Subject: Cleaning robot for hospital corridors

Hello,

We make floor-cleaning machines and sell them to hospitals and cleaning contractors. Their night staff can't keep up with dry dust in the corridors. We want an autonomous vacuum cleaner that works alone among people, beds and glass doors. We expect to sell 800 a year.

It shares lifts and narrow gaps with beds, so keep it within 600 mm long, 600 mm wide and 750 mm high when working. Two people lift it into a van, so 60 kg at most. It should travel at 0.8 m/s or more, sweep a strip at least 450 mm wide right up to the skirting, and run for 3 hours at an average draw of 250 W. The floors are vinyl and tile, with 10 mm door sills and ramps of 1 in 12. It must stop short of a stair edge, forwards and in reverse.

Dust goes into a 6 litre bag, about 3 kg when full, and the exhaust must pass an H13 filter. Cleaners change the bag and clear hair from the brushes without tools. When the robot is in the way, a porter must be able to push it off standing upright; whatever he holds must take 150 N. We need an emergency stop to ISO 13850.

It has to use our existing dock. Its contacts are centred 100 mm above the floor and its infrared beacon at 126 mm; it charges at 29 V and 15 A.

The works cost should stay under 5,500 euros, with tooling written off over five years. We assemble and test in our own hall and have a small machine shop. Around us are moulders for plastic and rubber, foundries, sheet-metal and tube shops, extruders, printing bureaus, spring makers, coaters and a board assembler.

Please send us a proposal.

Regards,
Head of product

The designer's answer:

**Getting 56 kg over a door sill**

I set a mass budget of 53 kg. With a full bag that is 56 kg, or 549 N. The 1 in 12 ramp needs 549 × sin 4.8° = 46 N. The sill is harder.

I put two driven wheels at the rear and one castor under the nose. Driven wheels in the middle with a castor at each end would turn as well, but on a sill the castors lift the drive wheels unless these are sprung. A driven, steered wheel under the nose would carry only about 200 N and, at a friction of 0.75, grip 150 N, while pushing the rear wheels up a sill takes about 200 N. Three supports always touch the floor.

The castor carries about 200 N. A 75 mm wheel meeting a 10 mm edge needs 200 × 25.5/27.5 = 185 N of push. A 50 mm wheel would need 200 × 20/15 = 267 N. The drive tyres carry about 336 N, so at a friction of 0.75 they grip 252 N. I take 75 mm, which leaves 67 N in hand.

The drive wheels are 140 mm across. A geared motor 100 mm long behind each wheel would end 68 mm from the middle, where I want the battery. So I use hub motors of 4.5 N m, 12 N m at peak. Together they push 129 N continuously and 343 N at peak. At 137 rpm they give 1.0 m/s. Each wheel runs on two 6002 bearings on a fixed C45 axle, clamped by its flats. If one wheel takes all 336 N, 35 mm outside the clamp, the flats see 336 × 35/258 = 46 MPa. Phase and sensor leads go through the axle's 9 mm bore. The price is that hub motors have no holding brake.

Three hours at 250 W is 750 Wh. A 25.6 V, 30 Ah lithium iron phosphate pack holds 768 Wh and stands low between the wheels.

**A floor tool that follows the floor**

A 350 mm bristle roller with a microfibre roller behind it covers the middle. Bearings, belts and their covers add 36 mm at each end of it, so even a longer roller would leave a strip along the skirting unswept. Two side brushes do the edges. Each sweeps from 110 to 262 mm off the centre line: it overlaps the roller by 65 mm and reaches 20 mm past the fender.

A tool fixed to the frame would lift the robot on a sill. Swinging arms would move the suction joint along an arc. I let the tool slide upright on two hardened 16 mm rods in ball bushes, 8 mm down and 14 mm up, so that a plain spigot telescopes into the riser. Tool and carrier weigh 42 N. Two springs take 29 N, and three 40 mm acetal rollers set the height under the remaining 13 N. With the full 343 N pushing on a snagged tool, I estimate 840 N on a row of balls that bears 1,170 N.

The rollers need an estimated 0.7 N m at about 1,000 rpm. One 0.4 N m motor with a 16 to 30 tooth belt drive gives 0.75 N m before belt losses. That is thin for continuous running, though the motor's peak is 1 N m. Unless the measured torque is lower, the motor must grow. A second belt at the other end drives the microfibre roller.

Two thumb screws and a plug free the tool, which slides out to the left. Two more free its right cheek, and both rollers slide off their stubs.

Air rises through a 36 mm hose into the bag, then the H13 cassette, the blower and foam. The bag stands straight under a 232 × 124 mm mouth and lifts out full; the filter follows it.

**Seeing, and being pushed aside**

A lidar on the roof would look over bed feet and shoes. I draw the body in to a V-shaped waist instead, and put the lidar at its point, scanning about 250 mm up over roughly 260°. It can miss glass, so six sonars sit in the band below. Four depth cameras cover what lies above and below the scan.

Braking from 1 m/s at the rated 129 N takes 56 × 1²/(2 × 129) = 0.22 m. Two front drop sensors see an edge about 300 mm before the castor. The two rear ones begin to see 240 mm behind the wheels, so reversing is limited to 0.3 m/s. The fender is also a bumper with 6 mm of travel.

A porter wants a grip about 1 m up, but the height limit is 750 mm. So the handle folds forward round the screen and rises through 110°. 150 N at 423 mm from the hinge is 63 N m. One latch pin, 17.5 mm from the pivot, holds this with 3.6 kN. A steel pedestal passes it to an arm of its side frame, where I estimate 100 MPa.

**What 800 a year pays for**

Die-cast frames would be lighter, but they need dies and their seats still need machining. The mass limit leaves room for steel, and the cost aim decides: 5 mm S235 plates and 3 mm folded frames, laser-cut without tooling and powder coated. Six hexagonal aluminium posts join the deck to the upper plate through the waist. Wheel hubs and covers are turned from 6061 bar for the same reason.

The outer covers are different. Over five years there are 4,000 sets, and most covers carry bosses, ribs or wells. Thermoformed skins would need these glued in and every opening trimmed. I mould them in PC-ABS with 3 mm walls and draft, and drill the side holes in jigs, which saves slides. The tool hood is glass-filled nylon. Motors, bearings, belts, castor, brush rollers, sensors, battery and computer are bought.

Leads rise through three grommeted trunks in the waist: signals, small motors, and heavy supply. The floor tool has a service loop and its own plug.

Assembly starts at the deck: posts, wheels, tool guides, bumper, then base cover, belly tray and upper plate over the posts. The upper body follows as a unit with bin, hose and side frames. Battery and floor tool go in late. The rear shell comes off with four screws and bares the fuses and the power board.

**Check against the request**

- Size: met as drawn. 512 mm long, 523 mm wide over the side brushes, 655 mm high with the handle folded, against 600, 600 and 750. The tip rollers needed below would take at least 120 + 360 + 93 + 28 = 601 mm, so the rear pair must swing out only while the handle is up. Whether the longer nose fits into the 88 mm of length left is to be checked.
- Mass under 60 kg: 53 kg by budget, to be weighed; brakes, front tip rollers and a larger pack add to it.
- Speed: met, 1.0 m/s against 0.8, and 0.8 m/s down ramps.
- Strip and skirting: met, 523 mm against 450.
- Three hours: missed once the pack ages; when new, to be tested. On paper it is 768/250 = 3.07 h, with no reserve for ageing, and blower and roller motor at full power alone draw 280 W. The current that holds the wheel brakes open comes on top. So the pack must grow.
- Sills of 10 mm: met by calculation, 185 N against 252 N of grip and 343 N of peak drive. The drive wheels then need 336 × 0.036/2 = 6 N m each, against 12 N m at peak, and a friction of 36/60 = 0.6. Grip on dusty vinyl is to be tested.
- Ramp: met for driving, 46 N against 129 N.
- Stair edges: to be tested. On the level about 80 mm remain at the front for sensor delay. Down a 1 in 12 ramp the rated torque would need 56/(2 × 83) = 0.34 m from 1 m/s, more than the sensors see. So on ramps marked in its map the controller holds the robot to 0.8 m/s, which takes 56 × 0.8²/(2 × 83) = 0.22 m, as on the level. In reverse, 0.3 m/s takes 56 × 0.3²/(2 × 83) = 0.03 m of the 240 mm seen.
- People, beds and glass doors: not shown. Braking takes 0.22 m and the bumper gives 6 mm, so how early the sensors see legs and glass has to be worked out and tested.
- 6 litre bag and H13 filter: the bag is missed as drawn. Its inside, 218 × 117 × 229 mm, is 5.8 litres at most, so it must get larger. All air passes the filter; leakage at its foam seal is to be tested.
- Without tools: met for the bag, both rollers and the side brushes. Hair winds round the brushes' shafts, and a socket screw there would need a hex key, so a knurled M3 thumb screw holds each hub. Its head ends 1 mm inside the tuft ring, where fingertips reach it while a second person holds the nose up. Whether it stays hand-tight is to be tested.
- Pushed by a porter standing upright: met under power, with the grip about 1.0 m up and the wheels freed in manual mode. With the key off or after a stop, the shorted motors drag, by 46 N or more at 0.3 m/s. This stays open: the brake lever described below must also open the short.
- 150 N on the handle: missed when the castor or the drive wheels are blocked. Strength is to be tested, with about 100 MPa by estimate in the frame arms. If the trailing castor is blocked, about 336 × 0.276/1.0 = 93 N at the grip already tips the robot forward, so a porter can't simply push it over a 10 mm sill. It needs tip rollers more than (150 × 1.0 − 93 + 29 × 0.21)/520 = 0.12 m ahead of the castor's contact, reckoned without the 29 N of dust 0.21 m behind it. The robot leans before they touch, which adds to this; their exact place and height over sills have to be worked out, and the nose must grow. Pulled back, the robot tips over its rear tip rollers at (200 × 0.36 + 336 × 0.084)/1.0 = 100 N, so with the handle up these must stand at least (150 − 100) × 1.0/536 = 0.093 m further back.
- Dock: met, contacts at 100 mm, receiver at 126 mm, and a pack that takes 15 A. Whether the dock clears the rear tip rollers, 16 mm behind the contacts, must be asked of the buyer.
- Emergency stop: missed on ramps, to be tested on the level. The button drops the contactor, which closes again only on a start from the screen. The motors are then shorted, not locked, so on a 1 in 12 ramp the robot can creep at up to 0.3 m/s. It must be parked on the level. Each drive wheel needs a spring-applied brake of at least 3.2 N m, twice the 46 × 0.07/2 = 1.6 N m that merely balances the ramp, open only while the robot drives or a porter squeezes a lever at the grip. It will cost width and current.
- Cost: not costed. Parts, labour and tooling have to be added up before release. Untooled steel, turned hubs and jig-drilled mouldings serve it.

I accept one more trade-off: changing the battery is a workshop job, because the pack is lowered with its tub.

**It can still creep and tip**

The model that follows has no wheel brakes or front tip rollers yet. Both hold up any use among people.

design.py (build123d, millimetres) builds the pieces and their assembly, and ends with product, the parts list, where each made piece names the folder of its shop programs. Its other words: bodies: what moves as one, the first standing still; joins: how the copies of a body hold; joints: a tree, each at 0 in the pose drawn; stops: copies that meet at the end of a range; couples: gears, screws, belts and cables; followers: pushed along until they touch; rolls: how it runs on the floor; springs: their two ends; cables: drawn only; order: each copy with the way it comes from, and how far; show: about six seconds of the product at work; along: threaded on before the wire is fixed; yearly: how many are made in a year; spec: the ratings, loads, sizes and flows of such a product; drives: what moves each axis; tools: tool points with their payload. Part 1 of 5:

FILE: design.py
"""Autonomous vacuum cleaner for corridors: two hub motors, a floating two-roller floor tool, two side brushes, a 6 L bag and a folding handle."""
import math
from functools import cache

from build123d import *


# ---------------------------------------------------------------- skin
WALL = 3  # every cover
GAP = 1  # between covers
DRAFT = 1  # degrees

# A plan is the corners (x, y, radius) of the half at +x, from front to rear.
FENDER_LOW, DECK_LOW, BAND_TOP, BASE_TOP, WAIST_TOP = 30, 140, 178, 230, 274
BASE_PLAN = [(0, -252, 540), (207, -188, 45), (208, 30, 3000), (201, 237, 32)]
BASE_LEAN = 5  # how far the base cover draws in at its top
BASE_EDGE = 5
NOSE_TOP, NOSE_SLOPE = -188, 40  # the sloping facet of the nose: its upper edge, and degrees from upright
FLARE_PLAN = [(216, 15, 26), (213, 234, 34)]
FLARE_KNEE, FLARE_TOP, FLARE_IN, FLARE_R = 172, 196, 19, 90
SPAT_X, SPAT_LOW, SPAT_DRAFT, ARCH_R = 165, 95, 0.6, 76  # behind each wheel the cover runs down round the tyre
BAND_END, BAND_IN = 12, 4
BAND_LIP = (6, 2)  # along the band's upper edge: height, projection
CORNER_SEAM, SEAM_DEEP = 45, 0.6  # degrees from ahead, at which a seam runs up each front corner of fender and band; depth of all moulded seams
WAIST_PLAN = [(0, -112, 50), (188, 26, 20), (184, 226, 26)]
FENDER_END, FENDER_FLARE, FENDER_TOP = -98, 6, DECK_LOW - GAP
BRUSH_X, BRUSH_Y = 186, -156
POD_R, POD_LOW, POD_KNEE, POD_TOP = 55, 40, 76, 108

TRAY_TOP, SHELL_LOW, SHOULDER, SHELL_TOP = 301, 315, 556, 590
SEAM_Y, SEAM_GAP = 28, 2
ROOF_SEAM, ROOF_SEAM_FALL = 578, 0.55  # the seam under the top deck: its height, and the degrees that it falls toward the rear, which are the rear shell's draft
FLANK_DRAFT, TOP_FALL = 0.6, 0.8  # degrees that flanks and top draw in, each way from the seam
# the upper body at three heights: z, half width at the seam, half width of the face, y of the face, of the front corner and of the back
TIERS = [(SHELL_LOW, 210, 150, -204, -176, 236), (SHOULDER, 190, 137, -187, -148, 208), (SHELL_TOP, 169, 126, -179, -137, 193)]
CORNER_R, BACK_R, SHOULDER_R, TOP_R = 22, 34, 30, 8

MIN, MAX = [(Align.CENTER, Align.CENTER, a) for a in (Align.MIN, Align.MAX)]
CUT, KEEP = Mode.SUBTRACT, Mode.INTERSECT
SIDES = (-1, 1)


def tan(degrees):
    return math.tan(math.radians(degrees))


def polar(radius, degrees):
    return radius * math.cos(math.radians(degrees)), radius * math.sin(math.radians(degrees))


def both(points):
    """The points, and their mirror images across x = 0."""
    return [(s * p[0], *p[1:]) for p in points for s in SIDES]


def outline(corners, inset=0.0, on=Plane.XY):
    """A face through corners (u, v, radius), counter-clockwise, drawn in by inset."""
    points, ends = [Vector(c[0], c[1]) for c in corners], []
    for k, (_, _, r) in enumerate(corners):
        a, b = (points[k] - points[k - 1]).normalized(), (points[(k + 1) % len(points)] - points[k]).normalized()
        turn = math.atan2(a.cross(b).Z, a.dot(b))
        inward = Vector(-a.Y - b.Y, a.X + b.X).normalized()
        corner = points[k] + inward * (inset / math.cos(turn / 2))
        r = r and max(r - math.copysign(1, turn) * inset, 0.5)
        reach = r * math.tan(abs(turn) / 2)
        ends.append((corner - a * reach, corner + inward * math.copysign(r / math.cos(turn / 2) - r, turn), corner + b * reach))
    edges = []
    for k, (start, middle, end) in enumerate(ends):
        if corners[k][2]:
            edges.append(Edge.make_three_point_arc(start, middle, end))
        edges.append(Edge.make_line(end, ends[(k + 1) % len(ends)][0]))
    return on * Face(Wire(edges))


def plan(half, z=0.0, inset=0.0):
    return outline(half + [(-x, y, r) for x, y, r in half[::-1] if x], inset, Plane.XY.offset(z))


def oblong(x0, x1, y0, y1, r):
    return [(x0, y0, r), (x1, y0, r), (x1, y1, r), (x0, y1, r)]


def lofted(*faces):
    return Solid.make_loft([f.outer_wire() for f in faces], ruled=True)


def drafted(corners, z0, z1, inset=0.0, draft=DRAFT, on=Plane.XY):
    """A prism that narrows from z0 to z1 by the draft (widens, if that is negative)."""
    return lofted(outline(corners, inset, on.offset(z0)), outline(corners, inset + abs(z1 - z0) * tan(draft), on.offset(z1)))


def prism(corners, z0, z1, inset=0.0, on=Plane.XY):
    return Solid.extrude(outline(corners, inset, on.offset(z0)), on.z_dir * (z1 - z0))


def block(x0=-500, x1=500, y0=-500, y1=500, z0=-500, z1=900):
    return Solid.make_box(x1 - x0, y1 - y0, z1 - z0, Plane(origin=(x0, y0, z0)))


def peg(at, way, d, length, draft=0.0):
    """A round pin from a point along a way; with draft it narrows toward its end."""
    seat = Plane(origin=at, z_dir=way)
    return Solid.make_cone(d / 2, d / 2 - length * tan(draft), length, seat) if draft else Solid.make_cylinder(d / 2, length, seat)


def pegs(points, z0, z1, d):
    """Upright pins at the points (x, y), from z0 to z1: mostly holes."""
    return [peg((x, y, z0), (0, 0, z1 - z0), d, abs(z1 - z0)) for x, y in points]


def ring(count, radius, start=0, centre=(0, 0)):
    return [(centre[0] + u, centre[1] + v) for u, v in (polar(radius, start + k * 360 / count) for k in range(count))]


def grid(centre, dx, dy):
    return [(centre[0] + a * dx / 2, centre[1] + b * dy / 2) for a in SIDES for b in SIDES]


def centred(w, h, r, centre=(0, 0)):
    return oblong(centre[0] - w / 2, centre[0] + w / 2, centre[1] - h / 2, centre[1] + h / 2, r)


def revolved(profile):
    """A turned shape from its half section (radius, z), about Z."""
    return Solid.revolve(Face(Wire.make_polygon([(r, 0, z) for r, z in profile])), 360, Axis.Z)


def folded(path, t, w0, w1, on):
    """A strip of sheet from w0 to w1, bent along a path on one of its faces; the metal lies to the left, and the inside radius is t."""
    points, near, far = [Vector(*p) for p in path], [], []
    for k, p in enumerate(points):
        a, b = [(points[j + 1] - points[j]).normalized() for j in (max(k - 1, 0), min(k, len(points) - 2))]
        turn = math.atan2(a.cross(b).Z, a.dot(b))
        q = p + Vector(-a.Y - b.Y, a.X + b.X).normalized() * (t / math.cos(turn / 2))
        radii = (0, 0) if abs(turn) < 1e-6 else (2 * t, t) if turn > 0 else (t, 2 * t)
        near.append((p.X, p.Y, radii[0]))
        far.append((q.X, q.Y, radii[1]))
    return prism(near + far[::-1], w0, w1, on=on)


def rib(a, b, root, tip, thick=1.8, on=Plane.XY):
    """A drafted rib from a to b in plan, from height root to height tip."""
    a, b = Vector(*a), Vector(*b)
    side = Vector(a.Y - b.Y, b.X - a.X).normalized() * (thick / 2)
    return drafted([(p.X, p.Y, 0) for p in (a - side, b - side, b + side, a + side)], root, tip, draft=0.6, on=on)


def level(shape, z):
    """The edges that lie at height z."""
    return [e for e in shape.edges() if abs(e.bounding_box().min.Z - z) < 0.02 and abs(e.bounding_box().max.Z - z) < 0.02]


def eased(solid, z, radius):
    return solid.fillet(radius, level(solid, z))


def tier(k, end=0):
    """The plan of the upper body at one of its tiers: all of it, or the front (-1) or rear (1) shell, run on past the seam."""
    _, wide, face, front, corner, back = TIERS[k]
    flank = lambda y, run: (wide - run * tan(FLANK_DRAFT), y)
    nose, tail = [(face, front, CORNER_R), (*flank(corner, SEAM_Y - corner), CORNER_R)], [(*flank(back, back - SEAM_Y), BACK_R)]
    past = [(*flank(SEAM_Y - 12 * end, -12 * abs(end)), 0 if end else 2000)]
    return nose * (end < 1) + past + tail * (end > -1)


@cache
def upper_skin(inset, end):
    """The front (-1) or rear (1) half of the upper body, drawn in by inset."""
    with BuildPart() as skin:
        knee = SHOULDER - inset / 3
        add(lofted(plan(tier(0, end), SHELL_LOW, inset), plan(tier(1, end), knee, inset), plan(tier(2, end), SHELL_TOP, 1.2 * inset)))
        shown = lambda edges: [e for e in edges if end * (e.center().Y - SEAM_Y) > 0]
        fillet(shown(level(skin.part, knee)), SHOULDER_R - inset)
        roof = Plane(origin=(0, SEAM_Y, SHELL_TOP - inset - 0.3), x_dir=(1, 0, 0), z_dir=(0, end * tan(TOP_FALL), 1))
        split(bisect_by=roof, keep=Keep.BOTTOM)
        fillet(shown(skin.faces().sort_by(Axis.Z)[-1].edges()), TOP_R - inset)
    return skin.part.solid()


@cache
def base_skin(inset):
    """The base with its sloping nose, its wheel flares and the waist."""
    with BuildPart() as skin:
        top = BASE_TOP - inset
        add(eased(lofted(plan(BASE_PLAN, DECK_LOW + 2, inset), plan(BASE_PLAN, top, BASE_LEAN + inset)), top, BASE_EDGE - inset))
        nose = Plane(origin=(0, NOSE_TOP, BASE_TOP), x_dir=(1, 0, 0), z_dir=(0, *polar(1, 180 - NOSE_SLOPE)))
        split(bisect_by=nose.offset(-inset), keep=Keep.BOTTOM)
        knee = FLARE_KNEE - inset / 3
        flare = eased(lofted(plan(FLARE_PLAN, DECK_LOW + 2, inset), plan(FLARE_PLAN, knee, inset + 1.5), plan(FLARE_PLAN, FLARE_TOP - inset / 3, FLARE_IN + inset)), knee, 14 - inset)
        add(flare & prism([(-50, 50, 0), (250, 50, 0), (246, FLARE_TOP + 3, FLARE_R), (-50, FLARE_TOP + 3, 0)], -300, 300, inset, Plane.YZ))
        add(lofted(plan(WAIST_PLAN, BASE_TOP - 10, inset), plan(WAIST_PLAN, WAIST_TOP - inset, inset + 1.5)))
    return skin.part.solid()


@cache
def fender_skin(inset):
    """The skirt round the front, with a pod over each side brush."""
    with BuildPart() as skin:
        top = FENDER_TOP - inset
        add(eased(lofted(plan(BASE_PLAN, FENDER_LOW, inset - FENDER_FLARE), plan(BASE_PLAN, top, inset)), top, 4 - inset))
        pod = [(0, FENDER_LOW, 0), (POD_R + 0.5, FENDER_LOW, 0), (POD_R - 1.5, POD_KNEE, 14), (12, POD_TOP, 0), (0, POD_TOP, 0)]
        for s in SIDES:
            section = outline([(-inset, FENDER_LOW - inset, 0), (pod[1][0], FENDER_LOW - inset, 0), *pod[2:4], (-inset, POD_TOP, 0)], inset, Plane.XZ)
            add(Pos(s * BRUSH_X, BRUSH_Y) * Rot(Z=90 + s * 45) * Solid.revolve(section, 360, Axis.Z))
    return skin.part.solid()


CONSOLE_X, CONSOLE_REAR, CONSOLE_FRONT, CONSOLE_SLOPE = 142, 12, -174, 15
CONSOLE_LOW, CONSOLE_HEEL = 590, 602  # its rim, and its height at the rear edge
CONSOLE_PLAN = [(CONSOLE_X - 8, CONSOLE_FRONT, 30), (CONSOLE_X, CONSOLE_REAR, 16)]
SCREEN = Plane(origin=(0, CONSOLE_REAR, CONSOLE_HEEL), x_dir=(1, 0, 0), z_dir=(0, *polar(1, 90 - CONSOLE_SLOPE)))


@cache
def console_skin(inset):
    with BuildPart() as skin:
        add(lofted(plan(CONSOLE_PLAN, CONSOLE_LOW, inset), plan(CONSOLE_PLAN, 660, inset + 9)))
        split(bisect_by=SCREEN.offset(-inset), keep=Keep.BOTTOM)
        fillet(skin.faces().sort_by(Axis.Z)[-1].edges(), 5 - inset)
    return skin.part.solid()


HINGE_X, HINGE_Y, HINGE_Z = 162, 215, 612
BRIDGE_LOW, BRIDGE_X, PANEL_Z, HOUSING_TOP = 579, 193, 604, 638
HOUSING_IN, HOUSING_DRAFT = 133, 1.5  # inner face of the two hinge housings
HOUSING_SEAM = 183  # the groove over each housing, beside the ear
PANEL_SEAM = centred(180, 56, 6, (0, 214))  # the groove round the switches
BRIDGE_SIDE = [(164, BRIDGE_LOW, 0), (276, BRIDGE_LOW, 0), (274, PANEL_Z, 10), (176, PANEL_Z, 9)]
HOUSING_SIDE = [(161, BRIDGE_LOW, 0), (279, BRIDGE_LOW, 0), (276, HOUSING_TOP, 38), (178, HOUSING_TOP, 30)]


def capped(side, x0, x1, inset, edge):
    """A side view with an open bottom, run from x0 to x1, with drafted ends and rounded edges."""
    low = side[0][1]
    grown = [(y, z - inset * (z == low), r) for y, z, r in side]
    solid = prism(grown, x0 - 5, x1 + 5, inset, Plane.YZ) & drafted(oblong(x0, x1, -400, 400, 0), low, 700, inset, HOUSING_DRAFT)
    ends = [f for f in solid.faces() if abs(f.normal_at().X) > 0.9]
    return solid.fillet(edge - inset, [e for f in ends for e in f.edges() if e.center().Z > low + 0.5])


@cache
def bridge_skin(inset):
    with BuildPart() as skin:
        add(capped(BRIDGE_SIDE, -HINGE_X, HINGE_X, inset, 5))
        housing = capped(HOUSING_SIDE, HOUSING_IN, BRIDGE_X, inset, 6)
        add([housing, housing.mirror(Plane.YZ)])
    return skin.part.solid()


# ---------------------------------------------------------------- layout
CLEAR = {3: 3.4, 4: 4.5, 5: 5.5, 6: 6.6, 8: 9}  # clearance holes, ISO 273; a hole of a whole number is tapped
PLATE, SHEET, THIN = 5, 3, 2
LUG_T = 3.6  # of moulded flanges, so that a screw's tip ends inside its plate
TIP_ROOM = 6.5  # a relief where a piece lies behind a screw's tip
GASKET, GASKET_SET = 3, 2  # sponge seals, free and squeezed
DECK_TOP = DECK_LOW + PLATE
UPPER_LOW = WAIST_TOP + WALL
UPPER_TOP = UPPER_LOW + PLATE
ROOF_LOW = 578
ROOF_TOP = ROOF_LOW + PLATE
NOSE_Y = plan(BASE_PLAN).bounding_box().min.Y

# frame
POSTS = both([(36, -58), (146, 58), (160, 205)])
POST_FLATS, POST_NECK = 19, 14  # hexagon bar, so that a spanner holds it
DECK_IN, WHEEL_BAY = 9, (172, 74)
TUB_X, TUB_Y, TUB_LOW, TUB_FLANGE = 127, (78, 222), 56, 151
TUB_SCREWS, STRAP_SCREWS = both([(141, 101), (141, 205)]), both([(139, 165)])
BATTERY, BATTERY_Y = (240, 132, 170), 150
PAD_X, PAD_T, PAD_SET = 42, 6, 4.2
BATTERY_LOW = TUB_LOW + SHEET + PAD_SET
FRAME_X, FRAME_Y, FRAME_HALF, FRAME_LIP, FRAME_FOOT = 163, 24, 162, 57, 26
ARM_END, ARM_DEEP, ARM_RELIEF = 256, (36, 16), 4  # each side frame runs on under its hinge, and takes the handle's 63 N m with about 100 MPa; depth at root and tip
FRAME_BOLTS, FOOT_BOLTS = [both([(FRAME_X + x, FRAME_Y + y) for y in (-128, 0, 128)]) for x in (-18, 14)]
SHELL_SCREWS, RIVET_NUT = both([(120, 340), (120, 525)]), (6, 9, 1, 10)  # x, z; hole, head, head height, length
SHELL_SEAT = FRAME_HALF + RIVET_NUT[2]
TRUNKS, TRUNK_D = both([(70, 45)]) + [(-141, 163)], 28  # signals, the small motors, and the heavy leads
WHEEL_WAYS, BRUSH_WAYS, BUMPER_WAY, PACK_WAY, WAY_D = both([(137, 136)]), both([(166, -168)]), (0, -112), (-98, 62), 15  # the wheels' leads rise between the tub's flanges
DECK_WAYS = WHEEL_WAYS + BRUSH_WAYS + [BUMPER_WAY, PACK_WAY]
PACK_SOCKET, PACK_PLUG, PACK_PLUG_Z, TONGUE_L = (34, 24, 6), (26, 18, 24), 102, 7  # on the battery's front, under the deck: width, height, length
DOCK_PLUG, DOCK_PLUG_AT = (18, 10, 14), (-31, 6)  # on top of the dock contacts: width, depth, height
TOOL_SOCKET, TOOL_THREAD, TOOL_PLUG_L = (158, 76), 16, 36  # the floor tool plugs in under the deck
ROOF_PLAN = [(120, -154, 10), (161, -128, 10), (161, 270, 12)]
ROOF_WAY, SENSOR_WAY, SMALL_WAY = (0, -108), (130, 186), 10

# wheels
AXLE_Y, WHEEL_R, HUB_X = 152, 70, 181  # HUB_X: the hub's open end, z = 0 of all wheel pieces
HUB_D, HUB_BORE, HUB_L, HUB_DEEP, TYRE_W, HUB_CAP = 120, 108, 44, 30, 42, 100  # HUB_CAP: across the raised middle of its face
HUB_SCREWS = ring(6, 57)
COVER_T, COVER_PILOT, COVER_BOSS, SEAL = 4, 3, 13, (15, 26, 7)
B6002, B608 = (15, 32, 9), (8, 22, 7)  # ISO 15
WHEEL_SEAT = B6002[1] - 0.016  # N7, for the turning outer rings
AXLE_FLATS, AXLE_SEAT, AXLE_COLLAR, AXLE_BORE, STATOR_Z, STATOR_HUB = 13, 20, 24, 9, (8, 28), 12
WAVE = (22, 15.2, 0.25, 0.5)  # the washer that preloads the wheel's bearings with 35 N: outside, inside, sheet, working height
KEY_W, KEY_L, KEY_DEEP = 6, 14, 3.5  # DIN 6885
BLOCK_X, BLOCK_W, BLOCK_L, CAP_T = 157, 20, 70, 6
BLOCK_BOLTS, BLOCK_DOWELS, CAP_BOLTS = (-28, 0, 28), (-14, 14), (-20, 20)
DOWEL_D, DOWEL_HOLE, DOWEL_L, LEAD_IN = 8, 8.1, 12, 1  # the dowels set the wheels' toe: tight in the block, they slip into the deck
BLOCK_H = DECK_LOW - WHEEL_R + AXLE_FLATS / 2 - 0.2  # the cap stands 0.2 off, so that it clamps
CASTOR_Y, CASTOR_D, CASTOR_W, CASTOR_H, CASTOR_TRAIL = -150, 75, 62, 87, 26
CASTOR_SCREWS = grid((0, CASTOR_Y), 100, 26)
TIP_X, TIP_AT, TIP_D = 104, (236, 32), 28
TIP_SCREWS = both([(TIP_X - 19, 178), (TIP_X - 19, 204)])
DOCK_Z, DOCK_PITCH, BEACON_Z, BEACON_PITCH = 100, 96, 126, 36

# The fender is the bumper: it slides back against two springs, and a vane breaks a light barrier on each side
BUMP, BUMP_X, BUMP_Y, BUMP_W, BUMP_L = 6, 85, -180, 48, 44  # its travel; place, front face, width and depth of the two brackets
BUMP_SPRING = (9.6, 0.8, 24, 33)  # outside, wire, fitted and free length
BUMP_PIN, BUMP_EYE, BUMP_PITCH, BUMP_FORK = -35, -17, 19, 12  # the spring's pin and the barrier below the deck; the barrier's screws and its reach
BUMP_FEET, BUMP_STOP = both([(17, 16)]), 19
FENDER_SCREWS, FENDER_PIN, FENDER_SLOT, FENDER_LIP = both([(189, -112), (36, -208)]), 8, 9, 28  # the slots leave it room to yaw under a hit on one corner

# side brushes
BRUSH_MOTOR_Z, BRUSH_WEB, BRUSH_R, TUFTS = 62, 150, 76, 20
TUFT_PRESS = 2.5  # free, the tufts reach so far below the floor, which flattens their ends
GEAR_D, GEAR_OFF, GEAR_RING, GEAR_SHAFT, GEAR_FLAT, GEAR_SHAFT_L = 37, 7, 31, 6, 5.5, 21
GEAR_SCREWS = ring(3, GEAR_RING / 2, 60, (-GEAR_OFF, 0))
BRUSH_BOLTS = [(BRUSH_WEB - BRUSH_X - 16, y) for y in (-8, 8)]
BRUSH_HUB_D, BRUSH_HUB_Z = 64, (28, 54)

# floor tool; (y, z) of its axes
BELT_PITCH, BELT_W, PULLEY_HUB, PULLEY_FLANGE, PULLEY_FACE = 3, 9, 7.5, 1.2, 10.3  # HTD 3M
MOTOR_TEETH, DRIVE_TEETH, LINK_TEETH, MOTOR_BELT, LINK_BELT = 16, 30, 16, 71, 53
PITCH_R = BELT_PITCH / (2 * math.pi)  # for each tooth


def centres(belt, n1, n2):
    """The distance between two pulleys that a belt of so many teeth needs."""
    c = BELT_PITCH * (belt - (n1 + n2) / 2) / 2
    for _ in range(8):
        a = math.asin((n1 - n2) * PITCH_R / c)
        c = (BELT_PITCH * (belt - (n1 + n2) / 2) - 2 * a * (n1 - n2) * PITCH_R) / (2 * math.cos(a))
    return c


ROLLER_L, BRISTLE_R, CORE_D, SOFT_R = 350, 35, 38, 20  # free radii of the bristles and of the pile
BRISTLE_PRESS, SOFT_PRESS = 2, 1.5  # the floor presses them in by so much; they are drawn so pressed all round, and the hood clears their free size
BRISTLE = (-18, BRISTLE_R - BRISTLE_PRESS)
LINK_SPAN, MOTOR_SPAN, MOTOR_ANGLE = centres(LINK_BELT, LINK_TEETH, LINK_TEETH), centres(MOTOR_BELT, DRIVE_TEETH, MOTOR_TEETH), 50
LINK_ANGLE = math.degrees(math.asin((SOFT_R - SOFT_PRESS - BRISTLE[1]) / LINK_SPAN))
SOFT, MOTOR = ring(1, LINK_SPAN, LINK_ANGLE, BRISTLE)[0], ring(1, MOTOR_SPAN, MOTOR_ANGLE, BRISTLE)[0]
MOTOR_D, MOTOR_L, MOTOR_PILOT, MOTOR_STACK = 42, 120, 22, 70
MOTOR_SCREWS = ring(4, 16, 45)
HOOD_X, CHEEK_T, HOOD_LOW = 179, 8, 8
CHEEK_X = HOOD_X + CHEEK_T
HOOD_SECTION = [(-61, HOOD_LOW, 0), (61, HOOD_LOW, 0), (59, 38, 16), (0, 73, 30), (-59, 73, 34)]
HOOD_END = [(-63, HOOD_LOW, 0), (70, HOOD_LOW, 0), (69, 59, 6), (15, 67, 6), (-6, 90, 8), (-61, 90, 16)]
HOOD_SCREWS, HOOD_TOP, END_WALL, END_DRAFT = [(-38, 82), (61, 51)], 100, 2.6, 0.55
SEAL_STRIP, SEAL_BAR, SEAL_Z, SEAL_SCREWS = (13, 3), (300, 8), 15, [(70 * k, 0) for k in range(-2, 3)]  # the felt behind the front lip: height, thickness; its clamping bar
LIP, LIP_GAP = (16, 1.5), 0.5  # the rubber lip that closes the rear: height, thickness
CHEEK_LOW, CHEEK_TOP = 5, 115
CHEEK_REAR, CHEEK_FRONT = [(69, CHEEK_LOW, 6), (69, 59, 8)], [(-30, CHEEK_TOP, 5), (-30, 90, 6), (-52, 90, 12), (-61, 38, 10), (-73, 31, 8), (-73, CHEEK_LOW, 12)]
CHEEKS = {-1: CHEEK_REAR + [(36, 68, 10), (36, CHEEK_TOP, 5)] + CHEEK_FRONT, 1: CHEEK_REAR + [(56, CHEEK_TOP, 22)] + CHEEK_FRONT}
GUARDS = {-1: [(-38, 6, 10), (52, 6, 12), (52, 46, 20), (-8, 90, 24), (-38, 72, 20)], 1: [(-39, 10, 18), (50, 6, 12), (44, 101, 13), (19, 101, 12), (-39, 42, 20)]}
GUARD_SCREWS = {-1: [(-18, 58), (24, 44)], 1: [(5, 60), (24, 30)]}
GUARD_DEEP, GUARD_WALL = 24, 2
GAUGE_D, GAUGE_W, GAUGE_Y, TAIL_Y = 40, 20, -60, 82  # the three white height rollers
GUSSET = 32  # on each side of the rear roller's fork
SHAFT_D, SHAFT_END, JOURNAL, STUB_D, STUB_IN = 10, 208, B608[0] + 0.01, 6, 40  # the rollers slide on stubs, which are pressed into their bearings (m5)
ROLLER_SEAT, ROLLER_WAY = B608[1], 18  # H7, for the standing outer rings, and the hole behind it
KEEPER_W, KEEPER_BORE, KEEPER_SCREWS = 27, 19, [(-24, 0), (35, 0)]  # a plate holds both outer rings in their cheek; x runs from the bristle roller to the soft one
CLIP_GROOVE, CLIP_SLOT, CLIP_EDGE, CLIP_Z = 7.6, 0.9, 0.6, HOOD_X + B608[2]  # DIN 471 for 8 mm, behind each inner ring
DOG_D, DOG_L, DOG_Z, END_FLOAT = 3, 16, 170, 1.5  # cross pins drive the cores, which float endwise each way and so take up the hood's scatter and swelling
HOSE_Y, SPIGOT_D, SPIGOT_TOP, NECK_TOP = 3, 37, 166, 114
CARRIER_LOW, CARRIER_W, THUMB_Z, ROD_X, ROD_D = 121, 70, 109, 110, 16
CARRIER_TOP, EAR_LOW, EAR_PLAY = CARRIER_LOW + PLATE, THUMB_Z - 6.5, 2  # the left ear is clamped to its cheek; the right one stands off, and its thumb screw is a pin
CLOCK_D, CLOCK_L, CLOCK_ARM = 5, 14, 24  # the carrier's ears stand on a pin before and a pin behind each thumb screw, so that the tool can pitch neither way
CLOCK_PINS = [(HOSE_Y + s * CLOCK_ARM, THUMB_Z) for s in SIDES]
FLOAT_DOWN, FLOAT_UP = 8, DECK_LOW - CARRIER_TOP
TOOL_ROLL = 6  # rolled forward by so much, the loose tool passes the left wheel
BUSH_D, BUSH_L, BUSH_FLANGE, BUSH_PITCH, BUSH_SINK = 28, 70, (48, 34, 6), (31, 22), 4.1  # the drives' full push on a snagged tool, 343 N, puts 840 N on a row of balls that bears 1170
SPRING_D, SPRING_WIRE, SPRING_FREE = 33, 2, 115  # the two take 29 N of the tool's 42, and lift the bare carrier clear of it
ROD_TOP = DECK_TOP + BUSH_L + FLOAT_DOWN
SPRING_L = ROD_TOP - DECK_TOP - BUSH_FLANGE[2]

# air path
HOSE_BORE, HOSE_D, HOSE_R, HOSE_LOW, HOSE_RUN, HOSE_RISE = 36, 42, 45, UPPER_TOP + 2, 348, -25
NIPPLE_D, NIPPLE_L = 38, 19  # the hose is stretched over this and clipped, and the bag's collar pushed on
SOCKET_D, SOCKET_SCREWS = 70, ring(3, 29, 90, (0, HOSE_Y))
INLET, INLET_L, HOSE_END = (-147, 88, 505), 38, 53
BIN, BIN_LOW, BIN_LIP = oblong(-123, 123, -80, 159, 18), 378, 13  # BIN_LOW: the shelf that carries the filter
WELL_FRONT, WELL_LOW, WELL_RIB = 25, 311, 3  # behind the shelf the bag stands in a well, straight under the mouth
BIN_TOP = ROOF_LOW - GASKET_SET
BIN_SCREWS = both([(130.5, -44), (130.5, 40), (130.5, 124), (60, -87.5), (60, 166.5)])
VALVE_AT, VALVE_D, TAP_AT, TAP_D = (-20, -54), 24, (18, -54), 6  # the bypass valve and the pressure sensor, in the shelf
MOUTH_SIZE, MOUTH_AT = (232, 124), (0, INLET[1])
MOUTH = centred(*MOUTH_SIZE, 8, MOUTH_AT)
RIM, RIM_TOP, LID_TOP, PLUG_LOW = centred(264, 150, 10, MOUTH_AT), 590, 599, 549
FILTER, FILTER_AT = (46, 88, 162), (90, -26)
BLOWER_D, BLOWER_H, BLOWER_PAD = 84, 82, 8
BLOWER_SET = (BIN_LOW - UPPER_TOP - WALL - BLOWER_H) / 2  # what each pad is squeezed to
MUFFLER, MUFFLER_TOP = oblong(42, 157, -73, 21, 14), BIN_LOW - GAP
MUFFLER_SCREWS = [(55, -60), (55, 8)]

# electrics
DRIVER, DRIVER_AT = (97, 140, 31), (-117, -88)
DRIVER_SCREWS = grid(DRIVER_AT, 70, 132)
POWER, POWER_AT = (250, 64), (0, 188)  # on the upper plate: fuses and battery plug lie behind the rear shell
CONTROL, CONTROL_AT = (110, 84), (-100, -30)
POWER_PLUGS = {"contactor": (-84, 20), "battery": (-66, 20), "dock": (-12, 20), "coil": (-108, -19), "drive": (-88, -23), "blower": (-68, -23), "roller": (-48, -23), "switches": (-22, -23),
               "safe stop": (13, -25), "supply": (25, -25), "link": (44, -25), "computer": (64, -25), "right brush": (91, -25), "left brush": (107, -25)}
CONTROL_PLUGS = {"supply": (-36, 35), "link": (-17, 35), "battery": (2, 35), "can": (14, 35), "beacon": (26, 35), "sonars": (39, 35), "right bumper": (48, 22), "left bumper": (48, 10),
                 "handle": (48, -2), "rear drops": (48, -15), "computer": (48, -27), "pressure": (36, -35), "left speaker": (24, -35), "left eye": (11, -35), "right eye": (-4, -35),
                 "right speaker": (-36, -35), "tape": (-48, 0)}
EYE_PLUG = (0, -50)
BOARD_T, BOARD_EDGE, STANDOFF = 1.6, 5, 8
CONTACTOR, CONTACTOR_AT, CONTACTOR_PITCH = (34, 40, 48), (-139, 103), 54
COMPUTER, COMPUTER_AT = (150, 104, 48), (0, -126)
COMPUTER_SCREWS = grid(COMPUTER_AT, 164, 70)
LIDAR_Y, LIDAR_LOW, LIDAR_D = -150, 205, 60
LIDAR_SCREWS, LIDAR_FEET = grid((0, LIDAR_Y), 40, 40), both([(52, LIDAR_Y)])
# Two drop sensors look ahead and down through the sonar band, and see an edge 300 before the castor. Two under the bridge look back and down, at the floor 380 behind the wheels;
# their 25 degree cones pass the covers and begin 240 behind the wheels. The robot stops in 220, and backs at 0.3 m/s at most.
DROP, DROP_PITCH, DROP_LUG = (16, 14, 7), 26, 2
DROP_YAW, DROP_DIP, DROP_Z, DROP_BACK, DROP_WINDOW = 10, 30, 168, 14, 18  # degrees outward and downward; its seat's height, and distance behind the band's face
DROP_FEET, DROP_HALF = both([(10, 27)]), DROP_PITCH / 2 + 5
REAR_DROPS, REAR_DROP_TILT, REAR_DROP_RISE, REAR_DROP_FEET = both([(112, 262)]), 25, 5, both([(10, -23)])  # the seats: place, degrees from straight down, height over the top plate
BAND_SCREWS = both([(186, -45), (126, -190)])
SONAR_D, SONAR_Z = 16, 161
SONARS = [((s * (BASE_PLAN[1][0] - BAND_IN), y, SONAR_Z), (s, 0, 0)) for s in SIDES for y in (-80, -120)] + [((s * 13, NOSE_Y + BAND_IN + 0.5, SONAR_Z), (0, -1, 0)) for s in SIDES]

# face, cameras and top
FACE = Plane(origin=(0, TIERS[0][3], SHELL_LOW), x_dir=(1, 0, 0), z_dir=(0, SHELL_LOW - SHOULDER, TIERS[1][3] - TIERS[0][3]))
WINDOW = [(-142, 4, 5), (142, 4, 5), (130, 234, 8), (-130, 234, 8)]  # on FACE
EYE_X, EYE_V, DOT_PITCH, DOT_D, EYE, LENS_T, LENS_BOSS = 69, 122, 10, 7, (92, 112), 2, 9
LEDS = [((i - 3.5) * DOT_PITCH, (j - 4.5) * DOT_PITCH) for j in range(10) for i in range(8) if not (i in (0, 7) and j in (0, 9))]
DOTS = [(u, v) for u, v in LEDS if not (abs(u) < DOT_PITCH and 0 < v < 2 * DOT_PITCH)]  # the pupil stays dark
EYE_SCREWS = grid((0, 0), EYE[0] - 10, EYE[1] - 10)
CAMERA, CAMERA_PITCH, FACE_CAMERA_V, SPACER_L = (90, 25, 25), 45, 194, 8
CAMERA_PORT, PLUG_IN, PORT_WAY, PLUG_STRAIGHT, PLUG_ANGLED = (36.5, 0), 6.5, 14, 18, 11  # the USB-C socket in a camera's back and its depth, the hole for its plug, and the plugs' lengths
MAGNET, MAGNETS = (10, 2), both([(85, 20), (85, 212)])  # four pairs hold the window over the shell's screws, on FACE
POD, POD_PITCH, POD_WALL = (122, 50, 27), 102, 2.5
BROW_TILT, BROW_LOW = 20, 532
BROW = Plane(origin=(0, -166, 565), x_dir=(1, 0, 0), z_dir=(0, *polar(1, 180 + BROW_TILT)))
FACE_CAMERA = Plane(origin=FACE.from_local_coords((0, FACE_CAMERA_V, -CAMERA[2])), x_dir=FACE.x_dir, z_dir=FACE.z_dir)
FACE_MOUNT, MOUNT_SCREWS = FACE_CAMERA.offset(-SPACER_L), both([(38, -140)])
EAR_TILT, EAR_Y, EAR_Z, EAR_SCREWS = 20, 224, 578, [(13, -16), (13, 16)]
MEDAL_Y, MEDAL_Z, MEDAL_D, MEDAL_H, MEDAL_TIP, MEDAL_ANGLE, MEDAL_RING = -67, 503, 96, 6, 96, 31, 42
MEDAL_SLOT = (4, 60)  # an arc between each two screws: width, degrees
SCREEN_SIZE, SCREEN_V, SCREEN_SUNK = (228, 146, 5), -94, 6
CONSOLE_SCREWS, BRIDGE_SCREWS = both([(98, -132), (98, -58)]), both([(105, 192), (70, 254)])
STOP_AT, KEY_AT, PANEL_HOLE = (0, 214), (-44, 214), 22.3  # IEC 60947-5-1
CHIN = (342, 536, 261, 150)  # the bulge under the bridge that covers the switch bodies and the frames' arms: width, bottom, back, root
VENTS = [(0, 350 + 12 * k) for k in range(7)]
BROW_VENT, BROW_VENTS = (5, 20), both([(73 + 13 * k, 564) for k in range(4)])  # upright slots on each side of the brow camera: size; x, z
WING_END = HOUSING_SIDE[0][0] - GAP  # the top deck ends before the bridge
HANDLE_D, HANDLE_WALL, HANDLE_R, HANDLE_UP = 35, 1.5, 64, 110
HANDLE_ROOT, HANDLE_KINK, HANDLE_RUN, HANDLE_RISE, HANDLE_SPLAY, HANDLE_FRONT = 179, 90, 125, 22, 16, -208
GRIP_D, GRIP_FROM = 41, 20  # the foam sleeve begins so far past the first kink
LINK_T, LINK_R, LINK_W, LINK_L, LINK_PINS, PIVOT_D = 6, 26, 29, 76, (48, 66), 10
LOCK_R, STOP_PIN = 17.5, 8  # stop pin and latch lie on this radius
LATCH_D, LATCH_L, LATCH_ANGLE, LATCH_IN = 10, 18, 50, 4.5
LATCH_CUP, LATCH_BOSS, LATCH_FLOOR = (6.5, 7), (14, 5.5), 1.5  # the spring lies in a cup in the pin, and bears on the floor of a boss on the pedestal
PLUG_CAP, PLUG_L = 4, 48
PEDESTAL_T, PEDESTAL_FOOT, PEDESTAL_BOLT, PEDESTAL_R = 14, 7, 33.5, 23
PIVOT_SUNK = 6  # the pivot screw's shoulder stands in a reamed seat, which takes the 3.6 kN of a 150 N push on the grip
LINK_OFF = 1.1  # from the pedestal's outer face; the bush's flange lies between
PEDESTAL_X = HINGE_X - LINK_T / 2 - LINK_OFF
SLOT_W, SLOT_END = 38, 248
SENSOR_AT, SENSOR_H, SENSOR_LUG = (156, 169), 9, -9.5  # its screw sits on a lug, beside and below the sensing face
LATCH_Y, LATCH_Z = ring(1, LOCK_R, LATCH_ANGLE, (HINGE_Y, HINGE_Z))[0]
LATCH_TIP = HINGE_X - LINK_T / 2  # with the handle folded the pin rides on the link's face


def housing_wall(z):
    """How far from the middle a hinge housing's wall stands, on the side of the switch panel."""
    return HOUSING_IN + (z - BRIDGE_LOW) * tan(HOUSING_DRAFT)


LATCH_DEEP = PEDESTAL_T + LATCH_BOSS[1] - LATCH_FLOOR
LATCH_SEAT, KNOB_X = PEDESTAL_X - LATCH_DEEP, housing_wall(LATCH_Z - 4) - LATCH_IN
KNOB_SHOULDER, KNOB_THREAD = (4, 20), (3, 7)  # across, long; the knob's shoulder tightens on a seat in the pin, which fixes the latch's stroke
KNOB_SEAT, KNOB_BORE = LATCH_TIP - KNOB_X - KNOB_SHOULDER[1], KNOB_SHOULDER[0] + 0.2
LATCH_SPARE = LATCH_TIP - LATCH_L - LATCH_SEAT
LATCH_SPRING = (6, 0.5, LATCH_CUP[1] + LATCH_SPARE, 17)  # outside, wire, fitted and free length


def ear_plane(s):
    """On the bridge's side wall; x runs up the ear."""
    out = Vector(s, 0, tan(HOUSING_DRAFT)).normalized()
    up = Vector(0, *polar(1, 90 + EAR_TILT))
    return Plane(origin=(s * (BRIDGE_X - (EAR_Z - BRIDGE_LOW) * tan(HOUSING_DRAFT)), EAR_Y, EAR_Z), x_dir=up - out * up.dot(out), z_dir=out)


def medal_plane(s):
    """On the front shell's flank; x points to the medallion's tip."""
    lean = (TIERS[0][1] - TIERS[1][1]) / (SHOULDER - SHELL_LOW)
    out, tip = Vector(s, -tan(FLANK_DRAFT), lean).normalized(), Vector(0, *polar(1, MEDAL_ANGLE))
    x = TIERS[0][1] - (MEDAL_Z - SHELL_LOW) * lean - (SEAM_Y - MEDAL_Y) * tan(FLANK_DRAFT)
    return Plane(origin=(s * x, MEDAL_Y, MEDAL_Z), x_dir=tip - out * tip.dot(out), z_dir=out)


def board_holes(size, centre=(0, 0)):
    return grid(centre, size[0] - 2 * BOARD_EDGE, size[1] - 2 * BOARD_EDGE)


def brush_bolts():
    return both([(BRUSH_X + x, BRUSH_Y + y) for x, y in BRUSH_BOLTS])


def pedestal_bolts():
    return both([(PEDESTAL_X - PEDESTAL_T / 2, HINGE_Y + s * PEDESTAL_BOLT) for s in SIDES])


def drop_foot(s):
    """Where a drop sensor's bracket stands on the deck; -y looks out square through the band."""
    radius = BASE_PLAN[0][2]
    return Pos(0, NOSE_Y + radius, DECK_TOP) * Rot(Z=s * DROP_YAW) * Pos(Y=BAND_IN + DROP_BACK - radius)


def spots(places, points):
    """Where the points of a piece fall in plan, for each of its places."""
    return [tuple((place * Pos(*point)).position)[:2] for place in places for point in points]


AXLE_BOLTS, AXLE_DOWELS = [both([(BLOCK_X, AXLE_Y + y) for y in row]) for row in (BLOCK_BOLTS, BLOCK_DOWELS)]
DROP_SEAT = Plane(origin=(0, 0, DROP_Z - DECK_TOP), x_dir=(1, 0, 0), z_dir=(0, *polar(1, 180 + DROP_DIP)))  # on its bracket
DROP_LUGS, DROP_BOLTS = both([(DROP_PITCH / 2, 0)]), spots(map(drop_foot, SIDES), DROP_FEET)
DROP_WINDOWS = [Plane(drop_foot(s) * Plane(origin=(0, -DROP_BACK, SONAR_Z - DECK_TOP), z_dir=(0, -1, 0)).location) for s in SIDES]
REAR_DROP_SEAT = Plane(origin=(0, 0, REAR_DROP_RISE), x_dir=(1, 0, 0), z_dir=(0, *polar(1, REAR_DROP_TILT - 90)))  # on its bracket
REAR_BRACKETS = [Pos(*at, ROOF_TOP) for at in REAR_DROPS]
REAR_DROP_BOLTS, REAR_DROP_HEEL = spots(REAR_BRACKETS, REAR_DROP_FEET), -REAR_DROP_RISE / tan(REAR_DROP_TILT)
KEEPER = Pos(*BRISTLE) * Rot(Z=LINK_ANGLE)  # on a cheek
KEEPER_TAPS = spots([KEEPER], KEEPER_SCREWS)
BUMPERS = [Pos(s * BUMP_X, BUMP_Y, DECK_LOW) for s in SIDES]
BUMP_BOLTS = spots(BUMPERS, BUMP_FEET)
CONTACTOR_SCREWS = [(CONTACTOR_AT[0], CONTACTOR_AT[1] + s * CONTACTOR_PITCH / 2) for s in SIDES]
POWER_SCREWS = board_holes(POWER) + [(0, s * (POWER[1] / 2 - BOARD_EDGE)) for s in SIDES]
BOARD_SCREWS = spots([Pos(*POWER_AT)], POWER_SCREWS) + board_holes(CONTROL, CONTROL_AT)
RODS = both([(ROD_X, HOSE_Y)])
BUSH_SCREWS = [p for rod in RODS for p in grid(rod, *BUSH_PITCH)]
SENSOR_SCREW = (SENSOR_AT[0] + SENSOR_LUG, SENSOR_AT[1])


# ---------------------------------------------------------------- frame
def holes(z0, z1, *groups):
    """Groups of upright holes, each (diameter, points)."""
    return [p for d, points in groups for p in pegs(points, z0, z1, d)]


def countersunk(d, seat):
    """The hole for an ISO 10642 screw whose head is flush with the plane seat."""
    return seat * revolved([(0, 0.5), (1.12 * d + 0.5, 0.5), (CLEAR[d] / 2, CLEAR[d] / 2 - 1.12 * d), (CLEAR[d] / 2, -PLATE - 1), (0, -PLATE - 1)])


def make_deck():
    with BuildPart() as deck:
        extrude(plan(BASE_PLAN, 0, DECK_IN), amount=PLATE)
        add([prism(oblong(*sorted((s * WHEEL_BAY[0], s * 300)), WHEEL_BAY[1], 300, 8), 0, PLATE) for s in SIDES], mode=CUT)
        add(prism(oblong(3 - TUB_X, TUB_X - 3, TUB_Y[0] + 3, 300, 4), 0, PLATE), mode=CUT)  # the battery stands through here
        add(holes(0, PLATE, (CLEAR[6], POSTS + AXLE_BOLTS), (DOWEL_HOLE, AXLE_DOWELS), (WAY_D, DECK_WAYS), (TOOL_THREAD + 0.3, [TOOL_SOCKET]), (ROD_D + 2, RODS), (HOSE_D, [(0, HOSE_Y)]), (6, FENDER_SCREWS),
                  (5, CASTOR_SCREWS + TUB_SCREWS), (4, STRAP_SCREWS + BUSH_SCREWS + brush_bolts() + BAND_SCREWS + BUMP_BOLTS + DROP_BOLTS + SOCKET_SCREWS + DRIVER_SCREWS + LIDAR_FEET)), mode=CUT)
    return deck.part


def make_battery_tub():
    front, back = TUB_Y
    with BuildPart() as tub:
        add(folded([(-TUB_FLANGE, DECK_LOW - SHEET), (-TUB_X, DECK_LOW - SHEET), (-TUB_X, TUB_LOW), (TUB_X, TUB_LOW), (TUB_X, DECK_LOW - SHEET), (TUB_FLANGE, DECK_LOW - SHEET)], SHEET, 8 - back, -8 - front, Plane.XZ))
        add(folded([(front, TUB_LOW + 30), (front, TUB_LOW), (back, TUB_LOW), (back, DECK_LOW - 4)], SHEET, 9 - TUB_X, TUB_X - 9, Plane.YZ))
        add(prism(centred(BLOCK_L + 4, 60, 4, (AXLE_Y, DECK_LOW + 8)), -200, 200, on=Plane.YZ), mode=CUT)  # clears the axle blocks
        add(holes(DECK_LOW - SHEET, DECK_LOW, (CLEAR[5], TUB_SCREWS)) + holes(TUB_LOW, TUB_LOW + SHEET, (CLEAR[5], TIP_SCREWS)), mode=CUT)
        add([peg((s * pitch / 2, back, z), (0, -1, 0), 3, SHEET) for s in SIDES for pitch, z in ((DOCK_PITCH, DOCK_Z), (BEACON_PITCH, BEACON_Z))], mode=CUT)
    return tub.part


def make_battery_pad():
    with BuildPart() as pad:
        with BuildSketch():
            RectangleRounded(60, BATTERY[1] - 12, 5)
        extrude(amount=PAD_T)
    return pad.part


def make_battery_strap():
    end = STRAP_SCREWS[1][0] + 9
    x, top = BATTERY[0] / 2 + THIN + 1, BATTERY_LOW + BATTERY[2] - DECK_TOP
    with BuildPart() as strap:
        add(folded([(-end, 0), (-x, 0), (-x, top), (x, top), (x, 0), (end, 0)], THIN, -13, 13, Plane.XZ))
        add(holes(0, THIN, (CLEAR[4], [(x, 0) for x, _ in STRAP_SCREWS])), mode=CUT)
    return strap.part


POST_L = UPPER_LOW - DECK_TOP
POST_R = POST_FLATS / math.sqrt(3) + 0.1  # just over its corners
POST_PROFILE = [(POST_R - 2, 0), (POST_R, 1.2), (POST_R, POST_L - 2 * WALL), (POST_NECK / 2, POST_L - 2 * WALL), (POST_NECK / 2, POST_L - 0.5), (POST_NECK / 2 - 0.5, POST_L)]
TAP_DEEP = {3: 8, 4: 10, 5: 13, 6: 15, 8: 18}


def tapped(at, way, d, deep=None):
    """A blind tapped hole: the thread, and the core drilled on beyond it."""
    deep, pitch = deep or TAP_DEEP[d], {3: 0.5, 4: 0.7, 5: 0.8, 6: 1, 8: 1.25}[d]
    core, end = (d - pitch) / 2, deep + 3 * pitch
    return Plane(origin=at, z_dir=way) * revolved([(0, 0), (d / 2, 0), (d / 2, deep), (core, deep), (core, end), (0, end + 0.6 * core)])


def hexagon(flats, z0, z1):
    return prism([(*polar(flats / math.sqrt(3), 60 * k), 0) for k in range(6)], z0, z1)


def make_post():
    with BuildPart() as post:
        add(hexagon(POST_FLATS, 0, POST_L))
        add(revolved([(0, 0), *POST_PROFILE, (0, POST_L)]), mode=KEEP)  # base cover and belly tray are clamped on its neck
        add([tapped((0, 0, 0), (0, 0, 1), 6), tapped((0, 0, POST_L), (0, 0, -1), 6)], mode=CUT)
    return post.part


def waist_holes(z0, z1, post_d=POST_NECK + 0.5, trunk_d=TRUNK_D + 4):
    return holes(z0, z1, (post_d, POSTS), (trunk_d, TRUNKS), (HOSE_D + 4, [(0, HOSE_Y)]))


def make_upper_plate():
    with BuildPart() as plate:
        extrude(plan(tier(0), 0, 22), amount=PLATE)
        add(prism(centred(POWER[0] + 6, POWER[1] + 2, 4, POWER_AT), 0, PLATE))
        add(waist_holes(0, PLATE, CLEAR[6], TRUNK_D), mode=CUT)
        add(holes(0, PLATE, (5, FOOT_BOLTS), (4, COMPUTER_SCREWS + MUFFLER_SCREWS + CONTACTOR_SCREWS), (3, BOARD_SCREWS)), mode=CUT)
    return plate.part


def side_frame(s):
    high, end = ROOF_LOW - UPPER_TOP, ARM_END - FRAME_Y
    root, tip, flange = high - ARM_DEEP[0], high - ARM_DEEP[1], [(0, high), (-FRAME_FOOT, high)]
    taper = prism([(0, root, 0), (FRAME_HALF, root, 0), (end, tip, 5), (end, high, 0), (0, high, 0)], -FRAME_FOOT, 0, on=Plane.YZ)
    with BuildPart() as frame:
        add(folded([(FRAME_FOOT - SHEET, SHEET), (0, SHEET), *flange], SHEET, 10 - FRAME_HALF, FRAME_HALF - 10, Plane.XZ))
        add(folded([(-FRAME_LIP, -FRAME_HALF), (0, -FRAME_HALF), (0, FRAME_HALF), (-FRAME_LIP, FRAME_HALF)], SHEET, 30, root - ARM_RELIEF, Plane.XY))
        add(folded([(0, root), *flange], SHEET, -end, 0, Plane.XZ) & taper)  # the arm
        add(peg((0, FRAME_HALF - 10, root - ARM_RELIEF / 2), (-1, 0, 0), ARM_RELIEF, SHEET), mode=CUT)
        add(prism(oblong(-118, 118, 42, high - 42, 24), -SHEET, 0, on=Plane.YZ), mode=CUT)
        feet, heads = [[(x - FRAME_X, y - FRAME_Y) for x, y in bolts if x > 0] for bolts in (FOOT_BOLTS, FRAME_BOLTS + pedestal_bolts())]
        add(pegs(feet, 0, SHEET, CLEAR[5]) + pegs(heads, high - SHEET, high, CLEAR[5]), mode=CUT)
        add([peg((x - FRAME_X, way * FRAME_HALF, z - UPPER_TOP), (0, -way, 0), RIVET_NUT[0], SHEET) for x, z in SHELL_SCREWS if x > 0 for way in SIDES], mode=CUT)
        if s < 0:
            mirror(about=Plane.YZ, mode=Mode.REPLACE)
    return frame.part


def make_left_side_frame():
    return side_frame(1)


def make_right_side_frame():
    return side_frame(-1)

def make_top_plate():
    with BuildPart() as plate:
        extrude(plan(ROOF_PLAN), amount=PLATE)
        add(prism(MOUTH, 0, PLATE, -WALL - 0.5), mode=CUT)
        add(prism(oblong(KEY_AT[0] - 22, 34, STOP_AT[1] - 23, STOP_AT[1] + 23, 5), 0, PLATE), mode=CUT)  # switch bodies and their leads
        add([prism(oblong(x - DROP_HALF, x + DROP_HALF, y + REAR_DROP_HEEL + 2, 300, 3), 0, PLATE) for x, y in REAR_DROPS], mode=CUT)  # the rear drop sensors look through here
        add(holes(0, PLATE, (5, FRAME_BOLTS), (CLEAR[5], pedestal_bolts()), (4, BIN_SCREWS + CONSOLE_SCREWS + BRIDGE_SCREWS + MOUNT_SCREWS + REAR_DROP_BOLTS), (3, [SENSOR_SCREW]), (WAY_D, [ROOF_WAY]), (SMALL_WAY, [SENSOR_WAY])), mode=CUT)
    return plate.part


def make_castor_bracket():
    high = DECK_LOW - CASTOR_H - PLATE
    with BuildPart() as bracket:
        add(folded([(-58, high), (-32, high), (-32, 0), (32, 0), (32, high), (58, high)], PLATE, -22, 22, Plane.XZ))
        add(holes(0, high + PLATE, (10.5, [(0, 0)]), (CLEAR[5], [(x, y - CASTOR_Y) for x, y in CASTOR_SCREWS])), mode=CUT)
    return bracket.part


def make_lidar_bracket():
    high = LIDAR_LOW - DECK_TOP - THIN
    with BuildPart() as bracket:
        add(folded([(-61, 0), (-38, 0), (-38, high), (38, high), (38, 0), (61, 0)], THIN, -25, 25, Plane.XZ))
        add(holes(0, high + THIN, (CLEAR[3], grid((0, 0), 40, 40)), (CLEAR[4], [(x, y - LIDAR_Y) for x, y in LIDAR_FEET]), (14, [(0, 0)])), mode=CUT)
        add(pegs([(x, y - LIDAR_Y) for x, y in CASTOR_SCREWS], 0, THIN, TIP_ROOM), mode=CUT)  # over the tips of the castor's screws
    return bracket.part


DROP_LEAD = 7  # for a sensor's plug


def make_drop_bracket():
    top, heel = DROP_SEAT.from_local_coords((0, 9)), (DROP_Z - DECK_TOP) * tan(DROP_DIP)
    with BuildPart() as bracket:
        add(folded([(top.Y, top.Z), (heel, 0), (DROP_FEET[0][1] + 4.5, 0)], THIN, -DROP_HALF, DROP_HALF, Plane.YZ))  # the foot ends short of the bumper's screws
        add(pegs(DROP_FEET, 0, THIN, CLEAR[4]) + [DROP_SEAT * p for p in holes(-THIN, 0, (3, DROP_LUGS), (DROP_LEAD, [(0, 0)]))], mode=CUT)
    return bracket.part


def make_rear_drop_bracket():
    top = REAR_DROP_SEAT.from_local_coords((0, -8))
    with BuildPart() as bracket:
        add(folded([(REAR_DROP_FEET[0][1] - 6, 0), (REAR_DROP_HEEL, 0), (top.Y, top.Z)], THIN, -DROP_HALF, DROP_HALF, Plane.YZ))
        add(pegs(REAR_DROP_FEET, 0, THIN, CLEAR[4]) + [REAR_DROP_SEAT * p for p in holes(-THIN, 0, (3, DROP_LUGS), (DROP_LEAD, [(0, 0)]))], mode=CUT)
    return bracket.part


def make_bumper_bracket():
    with BuildPart() as bracket:
        add(folded([(BUMP_FEET[0][1] + 8, 0), (0, 0), (0, -BUMP_L)], SHEET, -BUMP_W / 2, BUMP_W / 2, Plane.YZ))
        add(pegs(BUMP_FEET, -SHEET, 0, CLEAR[4]), mode=CUT)
        add([peg((x, 0, z), (0, 1, 0), d, SHEET) for x, z, d in [(0, BUMP_PIN, 6), (0, BUMP_EYE, DROP_LEAD), *both([(BUMP_PITCH / 2, BUMP_EYE, 3)])]], mode=CUT)
    return bracket.part


def make_brush_bracket():
    web, high = BRUSH_WEB - BRUSH_X, DECK_LOW - BRUSH_MOTOR_Z - THIN
    with BuildPart() as bracket:
        add(folded([(web - 24, high), (web, high), (web, -THIN), (15, -THIN)], THIN, -19, 19, Plane.XZ))
        add(holes(-THIN, high + THIN, (CLEAR[4], BRUSH_BOLTS), (CLEAR[3], GEAR_SCREWS), (12.5, [(0, 0)])), mode=CUT)
    return bracket.part


TIP_HOLE = 6.2  # close, so that the axle's shoulder has a seat


def tip_bracket(s):
    with BuildPart() as bracket:
        add(folded([(TIP_X, 8), (TIP_X, TUB_LOW), (TIP_X - 28, TUB_LOW)], SHEET, -260, -166, Plane.XZ))
        add(prism([(166, 38, 0), (TIP_AT[0] + 11, TIP_AT[1] - 14, 10), (TIP_AT[0] + 11, TIP_AT[1] + 11, 10), (216, 45, 0), (216, 70, 0), (166, 70, 0)], 0, 200, on=Plane.YZ), mode=KEEP)
        add(holes(TUB_LOW - SHEET, TUB_LOW, (CLEAR[5], TIP_SCREWS)) + [peg((TIP_X, *TIP_AT), (-1, 0, 0), TIP_HOLE, SHEET)], mode=CUT)
        if s < 0:
            mirror(about=Plane.YZ, mode=Mode.REPLACE)
    return bracket.part


def make_left_tip_bracket():
    return tip_bracket(1)


def make_right_tip_bracket():
    return tip_bracket(-1)


def meet(plane, other):
    """Where two planes that both hold the X axis' direction cross, as (y, z)."""
    along = Vector(1, 0, 0).cross(plane.z_dir)
    point = plane.origin + along * ((other.origin - plane.origin).dot(other.z_dir) / along.dot(other.z_dir))
    return point.Y, point.Z


def bent_camera_mount():
    foot = FACE_MOUNT.from_local_coords((0, -14, 0))
    with BuildPart() as mount:
        add(folded([(-130, ROOF_LOW), meet(BROW, Plane.XY.offset(ROOF_LOW)), meet(BROW, FACE_MOUNT), (foot.Y, foot.Z)], SHEET, -60, 60, Plane.YZ))
        add([prism(centred(w, 40, 3, (x, -130)), ROOF_LOW - SHEET, ROOF_LOW) for x, w in ((-68, 40), (0, 56), (68, 40))], mode=CUT)  # lets the driver reach the camera screws
        add(holes(ROOF_LOW - SHEET, ROOF_LOW, (CLEAR[4], MOUNT_SCREWS)), mode=CUT)
        for seat, pitch in ((BROW, CAMERA_PITCH), (BROW, POD_PITCH), (FACE_MOUNT, CAMERA_PITCH)):
            add([seat * p for p in pegs(both([(pitch / 2, 0)]), -SHEET, 0, CLEAR[3])], mode=CUT)
    return mount.part


PORT_DEEP = 2 * SHEET + 2  # the upper hole runs out into the bend


def make_camera_mount():
    with BuildPart() as mount:
        add(bent_camera_mount())
        add([seat * peg((*CAMERA_PORT, 0), (0, 0, -1), PORT_WAY, PORT_DEEP) for seat in (BROW, FACE_MOUNT)], mode=CUT)
    return mount.part


# ---------------------------------------------------------------- drive wheels
AXLE_FLAT = tuple(BLOCK_X + s * (BLOCK_W / 2 + 0.2) - HUB_X for s in SIDES)  # the block sits between its shoulders
AXLE_END = BLOCK_X - BLOCK_W / 2 - 1.5 - HUB_X
AXLE_TIP, WAVE_Z, AXLE_SLIP = HUB_DEEP + B6002[2], HUB_DEEP - WAVE[3], B6002[0] - 0.02  # the cover's bearing stops the wheel outward; the hub's slides on its seat (g6), and stops it inward once the washer is flat
AXLE_PROFILE = [(7, AXLE_END), (7.5, AXLE_END + 0.5), (7.5, COVER_PILOT), (10, COVER_PILOT), (10, COVER_PILOT + 0.5), (AXLE_COLLAR / 2, COVER_PILOT + 0.5), (AXLE_COLLAR / 2, STATOR_HUB),
                (AXLE_SEAT / 2 + 0.01, STATOR_HUB), (AXLE_SEAT / 2 + 0.01, WAVE_Z - 0.3), (AXLE_SEAT / 2 - 0.3, WAVE_Z), (AXLE_SLIP / 2, WAVE_Z), (AXLE_SLIP / 2, AXLE_TIP - 0.5), (7, AXLE_TIP)]
AXLE_LEAD, LEAD_D, AXLE_MOUTH = (COVER_PILOT + 0.5 + STATOR_HUB) / 2, 6, 0.6  # the phases leave the bore on one side, the sensor leads on the other, over chamfers
KEY_SEAT = Plane(origin=(0, AXLE_SEAT / 2 - KEY_DEEP, (STATOR_HUB + STATOR_Z[1]) / 2), x_dir=(0, 0, 1), z_dir=(0, 1, 0))


def make_stator_key():
    with BuildPart() as key:
        with BuildSketch():
            SlotOverall(KEY_L, KEY_W)
        extrude(amount=KEY_W)
    return key.part


def make_axle():
    bore, way = AXLE_BORE / 2, LEAD_D / 2
    lead = revolved([(0, 0), (way, 0), (way, AXLE_COLLAR / 2 - LEAD_IN), (way + LEAD_IN + 0.1, AXLE_COLLAR / 2 + 0.1), (0, AXLE_COLLAR / 2 + 0.1)])
    with BuildPart() as axle:
        add(revolved([(bore, AXLE_END + AXLE_MOUTH), (bore + AXLE_MOUTH, AXLE_END), *AXLE_PROFILE, (0, AXLE_TIP), (0, AXLE_LEAD + 4 + 0.3 * AXLE_BORE), (bore, AXLE_LEAD + 4)]))
        add([block(-20, 20, *sorted((s * AXLE_FLATS / 2, s * 20)), *AXLE_FLAT) for s in SIDES], mode=CUT)
        add([Plane(origin=(0, 0, AXLE_LEAD), z_dir=(0, s, 0)) * lead for s in SIDES] + [KEY_SEAT * make_stator_key()], mode=CUT)
    return axle.part


HUB_OUTSIDE = [(HUB_D / 2 - 0.3, 0), (HUB_D / 2, 0.3), (HUB_D / 2, TYRE_W - 0.3), (HUB_D / 2 - 0.3, TYRE_W), (HUB_CAP / 2, TYRE_W), (HUB_CAP / 2 - 4, HUB_L)]
